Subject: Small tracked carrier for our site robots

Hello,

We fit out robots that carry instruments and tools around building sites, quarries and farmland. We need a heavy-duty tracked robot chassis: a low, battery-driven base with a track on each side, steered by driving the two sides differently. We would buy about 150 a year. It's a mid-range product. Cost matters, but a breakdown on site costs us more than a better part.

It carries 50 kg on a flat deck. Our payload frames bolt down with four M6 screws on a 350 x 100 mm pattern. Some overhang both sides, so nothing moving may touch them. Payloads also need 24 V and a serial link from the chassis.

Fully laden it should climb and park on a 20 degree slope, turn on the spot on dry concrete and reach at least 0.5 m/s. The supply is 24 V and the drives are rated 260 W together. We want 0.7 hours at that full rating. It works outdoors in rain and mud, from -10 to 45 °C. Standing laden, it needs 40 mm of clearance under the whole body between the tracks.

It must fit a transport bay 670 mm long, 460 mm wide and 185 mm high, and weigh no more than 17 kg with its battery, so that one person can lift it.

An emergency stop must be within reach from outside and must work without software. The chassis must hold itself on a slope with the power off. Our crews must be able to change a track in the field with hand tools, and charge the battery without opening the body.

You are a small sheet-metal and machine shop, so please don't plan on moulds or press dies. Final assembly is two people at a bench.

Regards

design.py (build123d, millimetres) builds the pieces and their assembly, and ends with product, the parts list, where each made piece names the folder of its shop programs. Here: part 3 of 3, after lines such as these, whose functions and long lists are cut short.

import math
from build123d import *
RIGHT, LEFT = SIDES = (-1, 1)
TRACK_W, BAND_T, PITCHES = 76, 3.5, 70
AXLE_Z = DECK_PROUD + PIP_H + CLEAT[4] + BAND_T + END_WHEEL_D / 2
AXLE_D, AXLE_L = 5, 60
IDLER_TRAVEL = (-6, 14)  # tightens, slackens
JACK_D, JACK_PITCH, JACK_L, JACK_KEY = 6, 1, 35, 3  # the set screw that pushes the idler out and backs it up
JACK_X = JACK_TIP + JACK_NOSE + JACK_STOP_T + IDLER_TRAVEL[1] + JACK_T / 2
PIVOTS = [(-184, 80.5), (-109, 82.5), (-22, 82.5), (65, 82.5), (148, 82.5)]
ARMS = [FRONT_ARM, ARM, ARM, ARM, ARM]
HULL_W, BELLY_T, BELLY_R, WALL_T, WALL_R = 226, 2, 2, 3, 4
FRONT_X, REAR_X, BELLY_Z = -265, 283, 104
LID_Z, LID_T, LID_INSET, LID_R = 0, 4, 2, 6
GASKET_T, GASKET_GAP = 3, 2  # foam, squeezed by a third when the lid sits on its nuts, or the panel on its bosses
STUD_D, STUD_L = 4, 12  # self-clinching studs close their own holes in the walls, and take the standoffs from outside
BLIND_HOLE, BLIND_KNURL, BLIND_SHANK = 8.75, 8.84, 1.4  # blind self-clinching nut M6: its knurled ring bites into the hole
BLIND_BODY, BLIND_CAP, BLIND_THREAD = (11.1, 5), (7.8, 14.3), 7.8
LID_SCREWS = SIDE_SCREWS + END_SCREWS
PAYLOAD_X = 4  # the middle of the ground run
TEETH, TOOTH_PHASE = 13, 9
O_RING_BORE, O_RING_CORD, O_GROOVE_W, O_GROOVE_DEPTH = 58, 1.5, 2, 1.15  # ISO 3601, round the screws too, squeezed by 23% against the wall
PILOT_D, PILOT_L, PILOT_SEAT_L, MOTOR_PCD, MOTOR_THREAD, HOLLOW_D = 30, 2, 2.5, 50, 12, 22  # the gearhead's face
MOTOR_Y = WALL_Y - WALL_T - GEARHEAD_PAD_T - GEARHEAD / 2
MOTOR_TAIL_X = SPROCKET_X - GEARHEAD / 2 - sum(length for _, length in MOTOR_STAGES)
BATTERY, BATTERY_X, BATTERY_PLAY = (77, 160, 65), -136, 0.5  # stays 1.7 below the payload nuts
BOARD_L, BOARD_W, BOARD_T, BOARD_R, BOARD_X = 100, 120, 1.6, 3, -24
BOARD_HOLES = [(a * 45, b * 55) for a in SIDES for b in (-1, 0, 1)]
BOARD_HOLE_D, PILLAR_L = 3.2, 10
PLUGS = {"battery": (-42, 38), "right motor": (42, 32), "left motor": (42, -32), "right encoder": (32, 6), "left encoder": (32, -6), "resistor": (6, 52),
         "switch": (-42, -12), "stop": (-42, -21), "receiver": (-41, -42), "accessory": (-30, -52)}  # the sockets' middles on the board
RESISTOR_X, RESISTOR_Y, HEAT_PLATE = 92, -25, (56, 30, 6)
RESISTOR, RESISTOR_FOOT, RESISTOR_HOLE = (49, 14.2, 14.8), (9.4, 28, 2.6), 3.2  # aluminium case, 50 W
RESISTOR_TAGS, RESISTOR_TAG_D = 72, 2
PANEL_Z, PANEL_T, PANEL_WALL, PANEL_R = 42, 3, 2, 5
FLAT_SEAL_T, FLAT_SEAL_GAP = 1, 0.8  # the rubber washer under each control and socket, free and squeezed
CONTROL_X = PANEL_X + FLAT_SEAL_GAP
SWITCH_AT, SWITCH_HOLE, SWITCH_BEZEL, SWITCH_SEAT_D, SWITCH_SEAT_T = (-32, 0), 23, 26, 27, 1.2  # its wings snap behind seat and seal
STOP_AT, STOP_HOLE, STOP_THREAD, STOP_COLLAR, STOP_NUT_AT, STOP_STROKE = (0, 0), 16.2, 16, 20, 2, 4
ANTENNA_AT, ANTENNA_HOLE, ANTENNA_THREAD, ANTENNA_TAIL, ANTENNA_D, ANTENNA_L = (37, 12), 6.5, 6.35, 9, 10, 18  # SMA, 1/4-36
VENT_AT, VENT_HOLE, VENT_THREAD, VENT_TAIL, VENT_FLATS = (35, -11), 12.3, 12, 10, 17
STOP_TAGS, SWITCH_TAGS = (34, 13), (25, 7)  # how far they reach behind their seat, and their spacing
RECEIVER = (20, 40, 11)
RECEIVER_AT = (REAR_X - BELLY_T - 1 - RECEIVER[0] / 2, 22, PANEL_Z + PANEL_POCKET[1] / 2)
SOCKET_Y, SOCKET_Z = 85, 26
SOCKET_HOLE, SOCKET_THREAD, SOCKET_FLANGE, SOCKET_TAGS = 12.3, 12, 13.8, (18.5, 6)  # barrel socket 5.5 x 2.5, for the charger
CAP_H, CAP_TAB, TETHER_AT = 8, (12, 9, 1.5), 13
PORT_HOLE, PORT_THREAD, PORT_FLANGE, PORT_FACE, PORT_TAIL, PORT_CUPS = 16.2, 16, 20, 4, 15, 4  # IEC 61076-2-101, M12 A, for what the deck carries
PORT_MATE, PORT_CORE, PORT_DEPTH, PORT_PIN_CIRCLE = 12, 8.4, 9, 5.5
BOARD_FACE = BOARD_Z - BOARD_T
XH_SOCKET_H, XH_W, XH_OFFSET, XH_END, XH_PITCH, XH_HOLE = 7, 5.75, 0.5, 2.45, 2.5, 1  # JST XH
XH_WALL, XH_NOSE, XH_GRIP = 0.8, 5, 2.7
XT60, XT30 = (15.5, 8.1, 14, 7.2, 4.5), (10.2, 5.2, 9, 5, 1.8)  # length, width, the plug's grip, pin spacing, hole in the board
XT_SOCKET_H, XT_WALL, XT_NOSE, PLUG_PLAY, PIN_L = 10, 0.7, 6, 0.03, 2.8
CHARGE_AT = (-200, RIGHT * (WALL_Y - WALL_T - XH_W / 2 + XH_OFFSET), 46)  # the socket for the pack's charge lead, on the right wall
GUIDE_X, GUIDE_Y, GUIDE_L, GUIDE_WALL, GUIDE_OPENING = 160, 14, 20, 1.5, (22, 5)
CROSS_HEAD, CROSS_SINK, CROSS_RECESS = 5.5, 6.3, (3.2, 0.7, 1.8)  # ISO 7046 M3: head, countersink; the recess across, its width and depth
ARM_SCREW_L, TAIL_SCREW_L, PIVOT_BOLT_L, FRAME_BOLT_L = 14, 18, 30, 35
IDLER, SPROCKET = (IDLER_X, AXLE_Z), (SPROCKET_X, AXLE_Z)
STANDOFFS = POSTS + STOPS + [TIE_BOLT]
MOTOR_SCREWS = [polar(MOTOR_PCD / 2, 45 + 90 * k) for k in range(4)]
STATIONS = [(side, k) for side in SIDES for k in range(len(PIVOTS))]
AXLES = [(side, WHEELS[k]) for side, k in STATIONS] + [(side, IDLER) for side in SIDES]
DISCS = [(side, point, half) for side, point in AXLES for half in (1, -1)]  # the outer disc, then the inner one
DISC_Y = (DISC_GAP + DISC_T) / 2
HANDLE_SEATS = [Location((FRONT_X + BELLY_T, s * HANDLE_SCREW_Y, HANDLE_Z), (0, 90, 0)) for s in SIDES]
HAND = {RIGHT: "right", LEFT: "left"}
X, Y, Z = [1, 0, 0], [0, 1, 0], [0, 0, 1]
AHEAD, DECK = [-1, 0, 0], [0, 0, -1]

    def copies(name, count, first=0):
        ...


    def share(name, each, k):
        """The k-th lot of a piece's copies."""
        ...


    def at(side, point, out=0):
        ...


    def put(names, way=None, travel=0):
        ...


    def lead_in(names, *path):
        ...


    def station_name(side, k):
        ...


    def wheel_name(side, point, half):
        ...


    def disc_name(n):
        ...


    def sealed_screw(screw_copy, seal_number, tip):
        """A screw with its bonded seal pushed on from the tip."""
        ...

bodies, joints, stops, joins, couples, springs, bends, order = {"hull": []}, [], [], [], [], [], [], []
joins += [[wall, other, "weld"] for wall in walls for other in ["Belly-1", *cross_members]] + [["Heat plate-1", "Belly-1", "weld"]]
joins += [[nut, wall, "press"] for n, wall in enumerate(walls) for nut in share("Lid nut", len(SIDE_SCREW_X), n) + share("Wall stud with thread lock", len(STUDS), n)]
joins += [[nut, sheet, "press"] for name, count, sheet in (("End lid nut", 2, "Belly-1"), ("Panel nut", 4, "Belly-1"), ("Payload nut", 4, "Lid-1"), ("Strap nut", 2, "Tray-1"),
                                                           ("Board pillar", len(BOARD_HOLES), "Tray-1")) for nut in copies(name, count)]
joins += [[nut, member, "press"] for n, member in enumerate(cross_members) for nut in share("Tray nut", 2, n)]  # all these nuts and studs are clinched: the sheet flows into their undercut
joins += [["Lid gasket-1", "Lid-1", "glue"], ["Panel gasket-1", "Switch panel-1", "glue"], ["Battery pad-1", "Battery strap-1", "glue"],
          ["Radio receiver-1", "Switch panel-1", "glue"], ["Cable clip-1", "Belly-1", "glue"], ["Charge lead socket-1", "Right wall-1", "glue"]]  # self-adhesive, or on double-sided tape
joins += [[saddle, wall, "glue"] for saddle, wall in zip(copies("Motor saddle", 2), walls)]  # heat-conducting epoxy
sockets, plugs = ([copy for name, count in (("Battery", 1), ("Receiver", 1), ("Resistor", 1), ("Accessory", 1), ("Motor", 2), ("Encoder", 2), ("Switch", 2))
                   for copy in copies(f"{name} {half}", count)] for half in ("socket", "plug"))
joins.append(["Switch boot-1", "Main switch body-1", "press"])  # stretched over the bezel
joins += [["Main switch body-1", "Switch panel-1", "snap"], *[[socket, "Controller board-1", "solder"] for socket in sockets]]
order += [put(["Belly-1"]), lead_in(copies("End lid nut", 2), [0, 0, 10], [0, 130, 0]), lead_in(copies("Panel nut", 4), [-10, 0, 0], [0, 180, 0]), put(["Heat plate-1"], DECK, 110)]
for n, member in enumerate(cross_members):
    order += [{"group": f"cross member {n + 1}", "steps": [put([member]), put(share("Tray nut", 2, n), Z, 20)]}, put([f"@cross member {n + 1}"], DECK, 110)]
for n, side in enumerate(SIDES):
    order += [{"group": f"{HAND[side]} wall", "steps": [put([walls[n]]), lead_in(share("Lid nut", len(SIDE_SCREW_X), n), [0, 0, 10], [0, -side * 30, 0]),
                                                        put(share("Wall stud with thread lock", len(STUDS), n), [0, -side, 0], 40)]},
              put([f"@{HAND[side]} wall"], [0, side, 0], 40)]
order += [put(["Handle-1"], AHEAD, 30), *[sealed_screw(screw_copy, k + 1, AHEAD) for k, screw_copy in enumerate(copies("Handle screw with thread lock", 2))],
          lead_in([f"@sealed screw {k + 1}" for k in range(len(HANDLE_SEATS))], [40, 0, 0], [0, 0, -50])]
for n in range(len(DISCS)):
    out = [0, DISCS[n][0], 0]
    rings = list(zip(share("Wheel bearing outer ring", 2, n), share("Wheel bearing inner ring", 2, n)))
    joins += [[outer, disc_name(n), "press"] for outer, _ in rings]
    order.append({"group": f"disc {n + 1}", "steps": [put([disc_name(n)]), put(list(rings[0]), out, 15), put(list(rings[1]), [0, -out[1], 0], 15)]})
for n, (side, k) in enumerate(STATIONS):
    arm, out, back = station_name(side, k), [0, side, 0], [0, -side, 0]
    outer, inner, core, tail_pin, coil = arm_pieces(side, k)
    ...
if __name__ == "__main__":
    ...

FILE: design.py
    for n, side in enumerate(SIDES):
        hand, out, back = HAND[side], [0, side, 0], [0, -side, 0]
        axle = len(STATIONS) + n
        slide, jack, drive, track_copy = f"{hand} idler slide", f"{hand} jack", f"{hand} drive", f"Track-{n + 1}"
        outer_plate, inner_plate = share("Side plate", 2, n)
        one = lambda name: f"{name}-{n + 1}"
        five = lambda name: share(name, len(PIVOTS), n)
        eleven = lambda name: share(name, len(STANDOFFS), n)

        bodies[slide] = [one("Idler bolt"), one("Idler spacer"), f"Axle nut-{axle + 1}", *share("Idler washer", 2, n), *share("Wheel bearing inner ring", 4, axle)]
        # the jack screw sets the track's tension, with a ball-ended key from the rear; then the axle is clamped
        bodies[jack], jack_turns = [one("Jack screw with thread lock"), one("Jack stop nut")], [360 * end / JACK_PITCH for end in IDLER_TRAVEL]
        joints += [{"name": slide, "type": "slide", "on": "hull", "moves": slide, "at": at(side, IDLER), "axis": X, "range": list(IDLER_TRAVEL),
                    "after": {jack: jack_turns[1]}, "holds_by": [share("Idler washer", 2, n)[0], outer_plate]},
                   {"name": jack, "type": "screw", "on": "hull", "moves": jack, "at": at(side, (JACK_X, AXLE_Z)), "axis": X, "pitch": JACK_PITCH, "range": jack_turns,
                    "after": {slide: IDLER_TRAVEL[0]}}]
        stops += [{"joint": slide, "at": end, "between": [one("Idler bolt"), outer_plate]} for end in IDLER_TRAVEL]
        stops += [{"joint": jack, "at": end, "between": [piece, one(other)]} for end, piece, other in zip(jack_turns, bodies[jack], ("Idler spacer", "Jack nut"))]

        shaft_rings = list(zip(share("Shaft bearing outer ring", 2, n), share("Shaft bearing inner ring", 2, n)))
        keys, key_way = share("Key", 2, n), [math.cos(math.radians(TOOTH_PHASE)), 0, math.sin(math.radians(TOOTH_PHASE))]
        bodies[drive] = [*map(one, ("Drive shaft", "Gear motor output", "Shaft spacer", "Hub", "End washer", "End screw with thread lock", "Sprocket", "Sprocket disc")),
                         *keys, *share("Drive sleeve", 3, n), *share("Hub screw with thread lock", 3, n), *[inner for _, inner in shaft_rings]]
        joints.append({"name": drive, "type": "hinge", "on": "hull", "moves": drive, "at": at(side, SPROCKET), "axis": Y})
        joins += [[one("Shaft seal"), one("Motor mount"), "press"], *[[inner, one("Drive shaft"), "press"] for _, inner in shaft_rings]]

        wheels = [k for k, (s, _) in enumerate(AXLES) if s == side]
        for k in [2 * k + inner for k in wheels for inner in (0, 1)]:  # each disc of a twin wheel turns on its own bearings
            wheel, (_, point, half) = wheel_name(*DISCS[k]), DISCS[k]
            bodies[wheel] = [disc_name(k), *share("Wheel bearing outer ring", 2, k)]
            joints.append({"name": wheel, "type": "hinge", "on": slide if point == IDLER else station_name(*STATIONS[k // 2]), "moves": wheel,
                           "at": at(side, point, half * DISC_Y), "axis": Y})
            couples.append({"follows": wheel, "drive": drive, "between": [disc_name(k), one("Sprocket")], "belt": track_copy})
            bends += [[band, disc_name(k)] for band in (track_copy, one("Track cord"))]

        # the frame is built up on its outer plate, with the bolts as pins
        washers, spacers = share("Idler washer", 2, n), share("Axle spacer", 10, n)
        order.append({"group": jack, "steps": [put([one("Jack nut")]), put(bodies[jack][:1], X, 40), put(bodies[jack][1:], AHEAD, 10)]})
        order.append({"group": f"{hand} frame", "steps": [
            put([outer_plate]), put(five("Pivot bolt") + eleven("Frame bolt with thread lock"), out, 45),
            put(washers[:1], out, 20), put([f"@disc {2 * axle + 1}"], out, 20), put([one("Idler bolt")], out, 70),
            put(eleven("Frame sleeve") + five("Spring post") + [one("Idler spacer")], back, 50), put([f"@{jack}"], back, 30),
            put([f"@{station_name(side, k)}" for k in range(len(PIVOTS))], back, 40), put([inner_plate], back, 30), put(five("Pivot nut"), back, 15),
            put(spacers[0::2], out, 20), put([f"@disc {2 * k + 1}" for k in wheels[:-1]], out, 20), put(five("Axle bolt"), out, 70),
            put(spacers[1::2] + washers[1:], back, 40), put([f"@disc {2 * k + 2}" for k in wheels], back, 40), put([f"Axle nut-{k + 1}" for k in wheels], back, 20)]})
        on_tab, *on_studs = eleven("Standoff")
        order += [put(on_studs, out, 20), put([on_tab], out, 20), lead_in([one("Wall screw with thread lock")], [0, -side * 20, 0], [0, 0, 70]), put([f"@{hand} frame"], out, 50)]
        order.append({"group": f"{hand} shaft", "steps": [put([one("Drive shaft")]), put(list(shaft_rings[0]), back, 65), put(list(shaft_rings[1]), out, 45)]})
        order.append({"group": f"{hand} mount", "steps": [put([one("Motor mount")]), put([one("Shaft seal")], out, 50), put([f"@{hand} shaft"], out, 95),
                                                         put([one("Circlip")], out, 35), put([one("Shaft spacer")], out, 40), put(keys, key_way, 35),
                                                         put([one("Mount O-ring")], back, 45)]})
        seals = [len(HANDLE_SEATS) + len(MOTOR_SCREWS) * n + k + 1 for k in range(len(MOTOR_SCREWS))]
        order += [sealed_screw(screw_copy, number, back) for screw_copy, number in zip(share("Motor screw with thread lock", len(MOTOR_SCREWS), n), seals)]
        order += [lead_in([one("Motor saddle")], [0, -side * 30, 0], [0, 0, -100]),
                  lead_in([one("Gear motor"), one("Gear motor output")], [0, -side * 26, 0], [-16, 0, 0], [0, 0, -100]),
                  put([f"@{hand} mount"], out, 60), put([f"@sealed screw {number}" for number in seals], out, 25),
                  *[put([one(name)], out, 40) for name in ("Hub", "End washer", "End screw with thread lock")],
                  put([one("Sprocket")], out, 70), put(share("Drive sleeve", 3, n), out, 30), put([one("Sprocket disc")], out, 25), put(share("Hub screw with thread lock", 3, n), out, 35),
                  {"put": [track_copy, one("Track cord")], "in_place": "wound"}]

    stop_button, main_switch = ["Emergency stop button body-1", "Emergency stop button head-1"], ["Main switch body-1", "Main switch rocker-1"]
    bodies["stop button"], bodies["main switch"] = stop_button[1:], main_switch[1:]
    joints += [{"name": "stop button", "type": "slide", "on": "hull", "moves": "stop button", "at": [CONTROL_X, STOP_AT[0], PANEL_Z], "axis": AHEAD, "range": [0, STOP_STROKE], "holds_by": stop_button},
               {"name": "main switch", "type": "hinge", "on": "hull", "moves": "main switch", "at": [CONTROL_X, SWITCH_AT[0], PANEL_Z], "axis": [0, -1, 0], "range": [0, 20], "holds_by": main_switch}]
    bodies["socket cap"] = ["Socket cap-1"]  # pulled off for charging

    joints.append({"name": "socket cap", "type": "slide", "on": "hull", "moves": "socket cap", "at": [FRONT_X, RIGHT * SOCKET_Y, SOCKET_Z], "axis": AHEAD, "range": [0, 15], "loose": True})
    order += [
        {"group": "panel", "steps": [put(["Switch panel-1"]), put(["Panel gasket-1"], AHEAD, 30),
                                     put(["Emergency stop button seal-1", "Main switch seal-1", "Antenna seal-1", "Membrane vent seal-1"], X, 30),
                                     put(stop_button, X, 40), put(["Emergency stop button nut-1"], AHEAD, 15), put(["Emergency stop button contacts-1"], AHEAD, 15),
                                     put(main_switch, X, 50), put(["Antenna-1", "Membrane vent-1"], X, 45), put(["Antenna nut-1", "Membrane vent nut-1"], AHEAD, 35),
                                     put(["Switch boot-1"], X, 30)]},
        put(["@panel"], X, 70), put(copies("Panel screw with thread lock", 4), X, 15), lead_in(["Radio receiver-1"], [0, 0, 1], [-70, 0, 0], [0, 0, -100]),
        put(["Socket seal-1", "Accessory port seal-1"], AHEAD, 45), put(["Charge socket-1", "Accessory port-1"], AHEAD, 60),
        *[lead_in([nut], [30, 0, 0], [0, -side * 20, 0], [0, 0, -50]) for side, nut in zip(SIDES, ("Charge socket nut-1", "Accessory port nut-1"))],
        put(["Socket cap-1", "Accessory port cap-1"], AHEAD, 45),
        put(["Cable clip-1", "Brake resistor-1"], DECK, 110), put(copies("Resistor screw with thread lock", 2), DECK, 110), lead_in(["Charge lead socket-1"], [0, 30, 0], [0, 0, -60]),
        {"group": "controller", "steps": [put(["Controller board-1"]), put(sockets, DECK, 30)]},
        {"group": "tray", "steps": [put(["Tray-1"]), put(copies("Strap nut", 2) + copies("Board pillar", len(BOARD_HOLES)), Z, 15),
                                    put(["@controller"], DECK, 20), put(copies("Board screw with thread lock", len(BOARD_HOLES)), DECK, 35)]},
        put(["@tray"], DECK, 100), put(copies("Tray screw with thread lock", 4), DECK, 100), put(["Battery-1"], DECK, 100),
        lead_in(["Charge lead plug-1"], [10, 0, 0], [0, 25, 0], [0, 0, -60]),
        {"group": "strap", "steps": [put(["Battery strap-1"]), put(["Battery pad-1"], Z, 70)]},
        put(["@strap"], DECK, 100), put(copies("Strap screw with thread lock", 2), DECK, 100), put(plugs, DECK, 80),
        {"group": "lid", "steps": [put(["Lid-1"]), put(copies("Payload nut", 4) + ["Lid gasket-1"], Z, 10)]},
        put(["@lid"], DECK, 20), put(copies("Lid screw with thread lock", len(LID_SCREWS)), DECK, 20)]

    # Rails
    #   24 V from the battery (29 A at peak, 30 A fuse on the board): two 4 mm2 leads and an XT60 plug to J1
    #   24 V motor rail behind relay K1, 27 A at peak. It is charged through 100 ohms, and K1 closes only when it has come up;
    #   if the brake resistor can't pull it down while K1 is off, the contact has welded, and the brakes stay on
    #   24 V logic rail behind the main switch, 2.6 A resettable fuse; from it 5 V, 1 A for microcontroller, encoders and receiver
    #   24 V stop rail behind the stop button: the coil of K1, both brakes, and 12 V, 1 A for the gate drivers
    #   29.4 V, 2 A from a charger: the charge socket feeds the pack's fused charge lead through two 0.34 mm2 leads and a plug
    # Loads and inputs
    #   right and left motor, 6.8 A rated and limited to 13.6 A in both directions: an H-bridge each, two 2.5 mm2 leads and an XT30 plug to J6 and J8;
    #   a thermistor on the board lowers that limit when the air in the hull passes 55 C
    #   right and left encoder, 5 V, and spring brake, 24 V 0.3 A: six-core cables to J7 and J9; one transistor lifts both brakes
    #   brake resistor, 10 ohms: a transistor switches it on above 30 V, when a full or cold pack takes no charge; two 0.75 mm2 leads and an XT30 plug to J10
    #   main switch: two 0.34 mm2 leads to J2; stop button: two 0.34 mm2 leads to J3. Either one shuts the gates, opens K1 and lets the brakes fall on,
    #   without software; the microcontroller starts again only on a new command
    #   receiver, 5 V: three 0.25 mm2 leads to the microcontroller's serial input at J4, and a coaxial lead to the antenna
    #   accessory port, 24 V 1 A and a serial line for commands and encoder counts: a four-core cable to J11
    RED, BLACK, GREY, YELLOW = "#c0281e plastic", "black plastic", "grey plastic", "yellow plastic"
    BEND, HARNESS_Z = 13, 28
    cables = []

    def cable(d, finish, *points):
        cables.append({"d": d, "finish": finish, "through": [["hull", list(point), way] for point, way in points]})

    def plug_end(name, height):
        x, y = PLUGS[name]
        return BOARD_X + x, -y, BOARD_FACE - height

    def from_rear(start, lane, y, z):
        """From the switch panel through the clip on the belly, and on under the deck."""
        in_clip = BELLY_Z - BELLY_T - GUIDE_WALL - GUIDE_OPENING[1] / 2
        return [(start, AHEAD), *[((GUIDE_X + s * GUIDE_L / 2, GUIDE_Y + lane, in_clip), AHEAD) for s in (1, -1)],
                ((MOTOR_TAIL_X + BEND, GUIDE_Y + lane, z), AHEAD), ((BOARD_X - BEND, y, z), AHEAD)]

    def into_socket(x, y, z, end):
        return [((x + BEND, y, z), AHEAD), ((x, y, z + BEND), Z), ((x, y, end), Z)]

    battery_face, front_seat = BATTERY_X + BATTERY[0] / 2, FRONT_X - FLAT_SEAL_GAP
    for s, colour in zip(SIDES, (RED, BLACK)):  # plus, then minus
        x, y, z = plug_end("battery", XT_SOCKET_H + XT60[2])
        y += s * XT60[3] / 2
        cable(4, colour, ((battery_face, y, z - BEND), X), ((x - BEND, y, z - BEND), X), ((x, y, z), Z))
        for name, (panel_y, _), (reach, spacing), lane, finish in (("switch", SWITCH_AT, SWITCH_TAGS, -8, RED), ("stop", STOP_AT, STOP_TAGS, -3.5, YELLOW)):
            x, y, z = plug_end(name, XH_SOCKET_H + XH_GRIP)
            level = HARNESS_Z + s * XH_PITCH / 2
            cable(1.6, finish, *from_rear((CONTROL_X - reach, panel_y, PANEL_Z + s * spacing / 2), lane + s, y, level), *into_socket(x + s * XH_PITCH / 2, y, level, z))
        x, y, z = CHARGE_AT[0], CHARGE_AT[1], CHARGE_AT[2] + s * XH_PITCH / 2
        cable(1.6, colour, ((front_seat + SOCKET_TAGS[0], RIGHT * SOCKET_Y, SOCKET_Z + s * SOCKET_TAGS[1] / 2), X), ((x, y, z), X))
        x, way = x + XH_SOCKET_H + XH_GRIP, [0, RIGHT, 0]
        cable(1.6, colour, ((x + 2 * BEND, RIGHT * BATTERY[1] / 2, z), way), ((x + 2 * BEND, y + BEND, z), way), ((x + BEND, y, z), AHEAD), ((x, y, z), AHEAD))
        x, y, z = plug_end("resistor", XT_SOCKET_H + XT30[2])
        y, level = y - s * XT30[3] / 2, HARNESS_Z - BEND / 2 - s * XT30[3] / 2
        tag = RESISTOR_X + s * (RESISTOR_TAGS / 2 - RESISTOR_TAG_D), RESISTOR_Y, BELLY_Z - BELLY_T - HEAT_PLATE[2] - (RESISTOR[2] + RESISTOR_TAG_D) / 2
        cable(2.2, GREY, (tag, DECK), ((*tag[:2], level + BEND), DECK), ((tag[0] - BEND, RESISTOR_Y, level), AHEAD), *into_socket(x, y, level, z))
        for side in SIDES:
            x, y, z = plug_end(f"{HAND[side]} motor", XT_SOCKET_H + XT30[2])
            y, r, way = y - side * s * XT30[3] / 2, BEND + s * XT30[3] / 2, [0, side, 0]
            cable(3.2, colour, ((x, y, z), DECK), ((x, y + side * r, z - r), way), ((x, side * (MOTOR_Y - BEND), z - r), way),
                  ((x + BEND, side * MOTOR_Y, z - r), X), ((MOTOR_TAIL_X, side * MOTOR_Y, z - r), X))
    for side in SIDES:
        x, y, z = plug_end(f"{HAND[side]} encoder", XH_SOCKET_H + XH_GRIP)
        level, way = AXLE_Z - 17, [0, side, 0]
        cable(4.2, GREY, ((x, y, z), DECK), ((x, y, level + BEND), DECK), ((x, y + side * BEND, level), way), ((x, side * (MOTOR_Y - BEND), level), way),
              ((x + BEND, side * MOTOR_Y, level), X), ((MOTOR_TAIL_X, side * MOTOR_Y, level), X))
    x, y, z = plug_end("accessory", XH_SOCKET_H + XH_GRIP)
    way = [0, RIGHT, 0]
    cable(4.2, GREY, ((front_seat + PORT_TAIL + PORT_CUPS, SOCKET_Y, SOCKET_Z), X), ((x - BEND, SOCKET_Y, SOCKET_Z), X), ((x, SOCKET_Y - BEND, SOCKET_Z), way),
          ((x, y + BEND, SOCKET_Z), way), ((x, y, SOCKET_Z + BEND), Z), ((x, y, z), Z))
    x, y, z = plug_end("receiver", XH_SOCKET_H + XH_GRIP)
    face, middle, tail = RECEIVER_AT[0] - RECEIVER[0] / 2, RECEIVER_AT[2] + RECEIVER[2] / 2, (CONTROL_X - ANTENNA_TAIL, ANTENNA_AT[0], PANEL_Z + ANTENNA_AT[1])
    for s, colour in ((-1, RED), (0, BLACK), (1, GREY)):  # 5 V, ground, signal
        level = HARNESS_Z + s * XH_PITCH
        cable(1.2, colour, *from_rear((face, RECEIVER_AT[1] + s * XH_PITCH, middle), 1.5 * (1 + s), y, level), *into_socket(x + s * XH_PITCH, y, level, z))
    r = (middle - tail[2]) / 2
    cable(2.5, BLACK, ((face, tail[1], middle), AHEAD), ((tail[0] - r, tail[1], middle - r), DECK), (tail, X))
    y, top = RIGHT * SOCKET_Y, front_seat - CAP_H
    cables.append({"d": 1.5, "finish": "black rubber", "through": [  # the socket cap's tether
        ["hull", [front_seat, y + TETHER_AT - 1, SOCKET_Z], AHEAD], ["socket cap", [top - TETHER_AT, y + (TETHER_AT - 1) / 2, SOCKET_Z], way], ["socket cap", [top, y, SOCKET_Z], X]]})

    def made(folder, material, finish):
        return {"folder": folder, "material": material, "finish": finish}

    def stainless(name):
        return {"bought": name, "material": "stainless steel 304", "finish": "stainless steel"}

    def high_tensile(name):
        return {"bought": name, "material": "steel class 10.9", "finish": "zinc steel"}

    def thread(male, d, pitch, start, end):
        return {"male": male, "d": d, "pitch": pitch, "from": start, "to": end}

    def rubber_seal(unit, grams):
        return {"bought": unit, "material": "rubber EPDM", "finish": "black rubber", "grams": grams}

    SHEET, BAR, MILD, TURNING = "aluminium 5052-H32", "aluminium 6061-T6", "mild steel S235", "free-cutting steel 11SMnPb30"
    POWDER, ANODISED, BLACK_STEEL, BLACK_PLASTIC = "#26282b paint", "#18191b anodised", "blackened steel", "#1b1c1e plastic"
    GEAR_MOTOR = "right-angle planetary gear motor 56 mm, brushed DC with EMC filter, 24 V 130 W, 3000 rpm, 19:1, 6 N m, hollow shaft 12 mm, spring brake 0.5 N m 24 V 7 W, Hall encoder"
    TRACK = f"endless rubber robot track with aramid cords, {TRACK_W} x 18.5 x {PITCHES}"
    WHEEL_BEARING = "flanged ball bearing F635ZZ 5 x 19 x 6"
    SHAFT_BEARING = "sealed ball bearing 6001-2RS 12 x 28 x 8"
    STOP_BUTTON = "emergency stop button 16 mm, 30 mm head, twist release, 1 NC"
    MAIN_SWITCH = "round rocker switch, hole 23, on-off, 16 A 250 V"
    ANTENNA = "stub antenna 2.4 GHz, 18 mm, with SMA bulkhead, seal and nut"
    VENT = "membrane vent plug M12 x 1.5, IP67, with seal and nut"
    CHARGE_SOCKET = "charging jack 5.5 x 2.5 for a panel, M12 x 1, two tags, 36 V 5 A"
    ACCESSORY_PORT = "M12 panel socket, A-coded, 4 contacts, 4 A, IP67, with seal and nut"
    BONDED_SEAL = "bonded seal M5, 5.7 x 9 x 1, nitrile"

    product = {
        "name": "Heavy-duty tracked robot chassis",
        "yearly": 150,
        "pieces": {
            "Belly": made("belly", SHEET, POWDER),
            "Right wall": made("right_wall", SHEET, POWDER),
            "Left wall": made("left_wall", SHEET, POWDER),
            "Cross member": made("cross_member", "aluminium 6063-T6", POWDER),
            "Heat plate": made("heat_plate", "aluminium 6063-T6", POWDER),
            "Lid": made("lid", SHEET, POWDER),
            "Lid gasket": made("lid_gasket", "foam", "black rubber"),
            "Panel gasket": made("panel_gasket", "foam", "black rubber"),
            "Handle": made("handle", BAR, ANODISED),
            "Side plate": made("side_plate", BAR, ANODISED),
            "Jack nut": made("jack_nut", MILD, BLACK_STEEL),
            "Standoff": made("standoff", BAR, ANODISED),
            "Frame sleeve": made("frame_sleeve", "stainless steel 303", "stainless steel"),
            "Spring post": made("spring_post", "stainless steel 303", "stainless steel"),
            "Tail sleeve": made("tail_sleeve", "stainless steel 303", "stainless steel"),
            "Right front cheek": made("right_front_cheek", MILD, BLACK_STEEL),
            "Left front cheek": made("left_front_cheek", MILD, BLACK_STEEL),
            "Inner front cheek": made("inner_front_cheek", MILD, BLACK_STEEL),
            "Right arm cheek": made("right_arm_cheek", MILD, BLACK_STEEL),
            "Left arm cheek": made("left_arm_cheek", MILD, BLACK_STEEL),
            "Front arm core": made("front_arm_core", MILD, BLACK_STEEL),
            "Arm core": made("arm_core", MILD, BLACK_STEEL),
            "Pivot bush": made("pivot_bush", "acetal (POM)", BLACK_PLASTIC),
            "Spring": made("spring", "spring steel", "zinc steel"),
            "Front spring": made("front_spring", "spring steel", "zinc steel"),
            "Road wheel": made("road_wheel", "acetal (POM)", BLACK_PLASTIC),
            "Idler wheel": made("idler_wheel", "acetal (POM)", BLACK_PLASTIC),
            "Axle spacer": made("axle_spacer", "stainless steel 303", "stainless steel"),
            "Idler spacer": made("idler_spacer", "stainless steel 303", "stainless steel"),
            "Motor mount": made("motor_mount", BAR, ANODISED),
            "Motor saddle": made("motor_saddle", BAR, "aluminium"),
            "Drive shaft": made("drive_shaft", "steel C45", BLACK_STEEL),
            "Shaft spacer": made("shaft_spacer", "stainless steel 303", "stainless steel"),
            "Hub": made("hub", TURNING, "zinc steel"),
            "Sprocket": made("sprocket", "acetal (POM)", BLACK_PLASTIC),
            "Drive sleeve": made("drive_sleeve", "stainless steel 303", "stainless steel"),
            "Sprocket disc": made("sprocket_disc", BAR, "aluminium"),
            "Tray": made("tray", SHEET, "aluminium"),
            "Battery strap": made("battery_strap", SHEET, "aluminium"),
            "Battery pad": made("battery_pad", "foam", "black rubber"),
            "Switch panel": made("switch_panel", "PA12", BLACK_PLASTIC),
            "Controller board": made("controller_board", "FR4", "green plastic"),

            "Gear motor": {"bought": GEAR_MOTOR, "material": "steel", "finish": "zinc steel", "grams": 1690,
                           "threads": [thread(False, 5, 0.8, [x, y, 0], [x, y, -MOTOR_THREAD]) for x, y in MOTOR_SCREWS]},
            "Gear motor output": {"bought": GEAR_MOTOR, "material": "steel", "finish": "bright steel", "grams": 90},
            "Wheel bearing outer ring": {"bought": WHEEL_BEARING, "material": "bearing steel 100Cr6", "finish": "bright steel", "grams": 6.5},
            "Wheel bearing inner ring": {"bought": WHEEL_BEARING, "material": "bearing steel 100Cr6", "finish": "bright steel", "grams": 2.5},
            "Shaft bearing outer ring": {"bought": SHAFT_BEARING, "material": "bearing steel 100Cr6", "finish": "bright steel", "grams": 15},
            "Shaft bearing inner ring": {"bought": SHAFT_BEARING, "material": "bearing steel 100Cr6", "finish": "bright steel", "grams": 7},
            "Track": {"bought": TRACK, "material": "rubber", "finish": "#303236 rubber", "grams": 630},
            "Track cord": {"bought": TRACK, "material": "aramid fabric", "finish": "black rubber", "grams": 90},
            "Bonded seal ring": {"bought": BONDED_SEAL, "material": "stainless steel 316", "finish": "stainless steel", "grams": 0.2},
            "Bonded seal lip": {"bought": BONDED_SEAL, "material": "rubber NBR", "finish": "black rubber", "grams": 0.02},
            "Mount O-ring": {"bought": f"ORING {O_RING_BORE}x{O_RING_CORD}"},
            "Shaft seal": {"bought": "rotary shaft seal 12 x 22 x 7, type A, nbr", "material": "rubber", "finish": "black rubber", "grams": 4.1},
            "Circlip": {"bought": "bore circlip DIN 472 28 x 1.2, groove 29.4 x 1.3", "material": "spring steel", "finish": "blackened spring steel", "grams": 1.8, "flexible": True},
            "Key": {"bought": "parallel key DIN6885 A 4 x 4 x 16, steel C45", "material": "steel C45", "finish": "bright steel", "grams": 1.9},
            "End washer": {"bought": "large washer ISO 7093 M5 x 15", "material": "steel", "finish": "zinc steel", "grams": 1.5},
            "Front tail spacer": {**stainless("stainless round spacer M3 x 5, plain, outside 6"), "grams": 0.8},
            "Brake resistor": {"bought": "wirewound resistor in an aluminium case, 10 ohms 50 W", "material": "aluminium", "finish": "gold anodised", "grams": 32},
            "Battery": {"bought": "lithium-ion battery pack 7S3P 24 V 15 Ah, 21700 cells, 30 A protection board with thermistor, XT60 lead, charge lead with a 3 A fuse",
                        "material": "PVC", "finish": "blue plastic", "grams": 1650},
            "Radio receiver": {"bought": "radio receiver 2.4 GHz 5 V with fail-safe and a lead to an outside antenna", "material": "ABS", "finish": "black plastic", "grams": 10},
            "Antenna": {"bought": ANTENNA, "material": "brass pin in TPE", "finish": "black plastic", "grams": 5, "threads": [thread(True, ANTENNA_THREAD, 0.706, [0, 0, -ANTENNA_TAIL], [0, 0, 0])]},
            "Antenna nut": {"bought": ANTENNA, "material": "brass", "finish": "brass", "grams": 0.4, "threads": [thread(False, ANTENNA_THREAD, 0.706, [0, 0, -2], [0, 0, 0])]},
            "Antenna seal": rubber_seal(ANTENNA, 0.06),
            "Membrane vent": {"bought": VENT, "material": "pa6", "finish": "black plastic", "grams": 2.5, "threads": [thread(True, VENT_THREAD, 1.5, [0, 0, -VENT_TAIL], [0, 0, 0])]},
            "Membrane vent nut": {"bought": VENT, "material": "pa6", "finish": "black plastic", "grams": 0.6, "threads": [thread(False, VENT_THREAD, 1.5, [0, 0, -4], [0, 0, 0])]},
            "Membrane vent seal": rubber_seal(VENT, 0.13),
            "Accessory port": {"bought": ACCESSORY_PORT, "material": "brass, nickel plated", "finish": "nickel", "grams": 21,
                               "threads": [thread(True, PORT_THREAD, 1.5, [0, 0, -PORT_TAIL], [0, 0, 0]), thread(False, PORT_MATE, 1, [0, 0, PORT_FACE - PORT_DEPTH], [0, 0, PORT_FACE])]},
            "Accessory port nut": {"bought": ACCESSORY_PORT, "material": "brass, nickel plated", "finish": "nickel", "grams": 2.8, "threads": [thread(False, PORT_THREAD, 1.5, [0, 0, -3], [0, 0, 0])]},
            "Accessory port seal": rubber_seal(ACCESSORY_PORT, 0.13),
            "Accessory port cap": {"bought": "screw cap for an M12 socket, IP67", "material": "pa6", "finish": "black plastic", "grams": 1.2, "threads": [thread(True, PORT_MATE, 1, [0, 0, -6], [0, 0, 0])]},
            "Emergency stop button body": {"bought": STOP_BUTTON, "material": "pa6", "finish": "black plastic", "grams": 5, "threads": [thread(True, STOP_THREAD, 1, [0, 0, -9.5], [0, 0, -0.5])]},
            "Emergency stop button head": {"bought": STOP_BUTTON, "material": "pa6", "finish": "red plastic", "grams": 6},
            "Emergency stop button nut": {"bought": STOP_BUTTON, "material": "pa6", "finish": "grey plastic", "grams": 1.5, "threads": [thread(False, STOP_THREAD, 1, [0, 0, -5.9], [0, 0, -STOP_NUT_AT])]},
            "Emergency stop button seal": rubber_seal(f"flat rubber washer {STOP_THREAD} x {STOP_COLLAR} x {FLAT_SEAL_T}", 0.13),
            "Emergency stop button contacts": {"bought": STOP_BUTTON, "material": "pa6", "finish": "grey plastic", "grams": 5},
            "Main switch body": {"bought": MAIN_SWITCH, "material": "pa6", "finish": "black plastic", "grams": 6},
            "Main switch rocker": {"bought": MAIN_SWITCH, "material": "pc", "finish": "black plastic", "grams": 2.5},
            "Main switch seal": rubber_seal(f"flat rubber washer {SWITCH_HOLE} x {SWITCH_BEZEL} x {FLAT_SEAL_T}", 0.13),
            "Charge socket": {"bought": CHARGE_SOCKET, "material": "pa6", "finish": "black plastic", "grams": 2.6, "threads": [thread(True, SOCKET_THREAD, 1, [0, 0, -14], [0, 0, 0])]},
            "Charge socket nut": {"bought": CHARGE_SOCKET, "material": "brass", "finish": "nickel", "grams": 2, "threads": [thread(False, SOCKET_THREAD, 1, [0, 0, -4], [0, 0, 0])]},
            "Switch boot": {"bought": "silicone boot for a round rocker switch, bezel 26", "material": "silicone", "finish": "clear", "grams": 1.2},
            "Socket cap": {"bought": "silicone cap with tab and tether for a charging jack, flange 14", "material": "silicone", "finish": "black rubber", "grams": 0.8},
            "Socket seal": {"bought": "silicone sealing ring M12 with a lug for a tether", "material": "silicone", "finish": "black rubber", "grams": 0.12},
            "Cable clip": {"bought": "self-adhesive flat cable clip 25 x 20", "material": "pa6", "finish": "white plastic", "grams": 2},
            "Battery socket": {"bought": "XT60 connector pair, 60 A", "material": "brass pins in nylon", "finish": "yellow plastic", "grams": 3.5},
            "Battery plug": {"bought": "XT60 connector pair, 60 A", "material": "brass pins in nylon", "finish": "yellow plastic", "grams": 4},
            **{f"{name} {half}": {"bought": "XT30 connector pair, 30 A", "material": "brass pins in nylon", "finish": "yellow plastic", "grams": grams}
               for name in ("Motor", "Resistor") for half, grams in (("socket", 1), ("plug", 1.5))},
            **{f"{name} {half}": {"bought": f"JST XH connector pair, {ways} ways, 3 A", "material": "brass pins in nylon", "finish": "white plastic", "grams": ways / 10}
               for name, ways in (("Encoder", 6), ("Switch", 2), ("Receiver", 3), ("Accessory", 4)) for half in ("socket", "plug")},
            **{f"Charge lead {half}": {"bought": "JST XH wire-to-wire connector pair, 2 ways, 3 A", "material": "brass pins in nylon", "finish": "white plastic", "grams": 0.3}
               for half in ("socket", "plug")},

            # the thread lock is a pre-applied patch; it seals the lid's and the panel's screws, whose threads lie in the hull's own nuts
            # the wall studs go through welding and the powder oven bare, and take a liquid thread lock as the standoffs are screwed on
            "Axle bolt": high_tensile(f"ISO4762 M5x{AXLE_L}"),
            "Idler bolt": high_tensile(f"ISO7380 M5x{AXLE_L}"),
            "Axle nut": stainless("ISO7040 M5"),
            "Idler washer": stainless("ISO7089 M5"),
            "Pivot bolt": stainless(f"ISO4762 M4x{PIVOT_BOLT_L}"),
            "Pivot nut": stainless("ISO10511 M4"),
            "Frame bolt with thread lock": stainless(f"ISO4762 M4x{FRAME_BOLT_L}"),
            "Wall screw with thread lock": stainless("ISO4762 M4x12"),
            "Wall stud with thread lock": stainless(f"STUD M{STUD_D}x{STUD_L}"),
            "Jack screw with thread lock": stainless(f"ISO4026 M{JACK_D}x{JACK_L}"),
            "Jack stop nut": stainless(f"ISO4035 M{JACK_D}"),
            "Arm screw with thread lock": {**stainless(f"countersunk screw with cross recess, ISO 7046 M3 x {ARM_SCREW_L}"), "grams": 0.75,
                                           "threads": [thread(True, 3, 0.5, [0, 0, -ARM_SCREW_L], [0, 0, (3 - CROSS_SINK) / 2])]},
            "Arm nut": stainless("ISO4032 M3"),
            "Tail screw": stainless(f"ISO4762 M4x{TAIL_SCREW_L}"),
            "Tail nut": stainless("ISO10511 M4"),
            "Motor screw with thread lock": stainless("ISO4762 M5x20"),
            "End screw with thread lock": stainless("ISO4762 M5x12"),
            "Hub screw with thread lock": stainless("ISO4762 M4x20"),
            "Handle screw with thread lock": stainless("ISO4762 M5x12"),
            "Lid screw with thread lock": stainless("ISO10642 M4x10"),
            "Lid nut": {"bought": f"STANDOFF M4x{WALL_T + GASKET_GAP}"},
            "End lid nut": {"bought": f"STANDOFF M4x{BELLY_T + GASKET_GAP}"},
            "Payload nut": {"bought": "blind self-clinching nut M6, knurled, for a hole of 8.75", "material": "steel", "finish": "zinc steel", "grams": 4,
                            "threads": [thread(False, 6, 1, [0, 0, -BLIND_SHANK], [0, 0, BLIND_THREAD - BLIND_SHANK])]},
            "Tray nut": {"bought": "CLINCH M4"},
            "Tray screw with thread lock": stainless("ISO4762 M4x8"),
            "Strap screw with thread lock": stainless("ISO4762 M4x8"),
            "Strap nut": {"bought": "CLINCH M4"},
            "Board pillar": {"bought": f"STANDOFF M3x{PILLAR_L}"},
            "Board screw with thread lock": stainless("ISO7380 M3x10"),
            "Resistor screw with thread lock": stainless("ISO4762 M3x8"),
            "Panel screw with thread lock": stainless("ISO7380 M3x10"),
            "Panel nut": {"bought": "CLINCH M3"},
        },
        "bodies": bodies, "joins": joins, "joints": joints, "stops": stops, "couples": couples, "springs": springs, "bends": bends,
        "drives": [{"joint": f"{HAND[side]} drive", "by": [f"Gear motor-{n + 1}", f"Gear motor output-{n + 1}"], "rated": 6, "peak": 12, "speed": 950, "brake": True}
                   for n, side in enumerate(SIDES)],
        "tools": [{"on": "Lid-1", "at": [PAYLOAD_X, 0, LID_Z], "payload_kg": 50}],
        "rolls": {"along": [1, 0, 0], "wheels": [["right drive", "Sprocket-1"], ["left drive", "Sprocket-2"]]},
        "cables": cables,
        "order": order,
        "show": [*[{"move": {"roll": -60 * (bump + 1), **{station_name(side, k): ARMS[k]["range"][1] * (k == bump) for side, k in STATIONS}}, "seconds": 0.6, "steady": True}
                   for bump in range(len(PIVOTS) + 1)],
                 {"move": {"roll": 0}, "seconds": 2.4}],
        "spec": {"grams": 16000, "size": [597, 416, 164], "volts": 24,
                 "watts": 260, "run_hours": 0.7,  # both motors at their rating; about 4.5 hours laden on the level
                 "use": "vehicle, outdoor", "celsius": [-10, 45],
                 "loads": [{"on": "Handle-1", "newtons": 470, "way": AHEAD},  # three times its weight
                           {"on": "Lid-1", "newtons": 490, "way": Z, "at": [PAYLOAD_X, 0, LID_Z]},  # the payload
                           {"on": "Road wheel-5", "newtons": 200, "way": DECK},  # three times a laden wheel's share
                           *[{"joint": f"{HAND[side]} drive", "newton_metres": 12} for side in SIDES]]},
    }
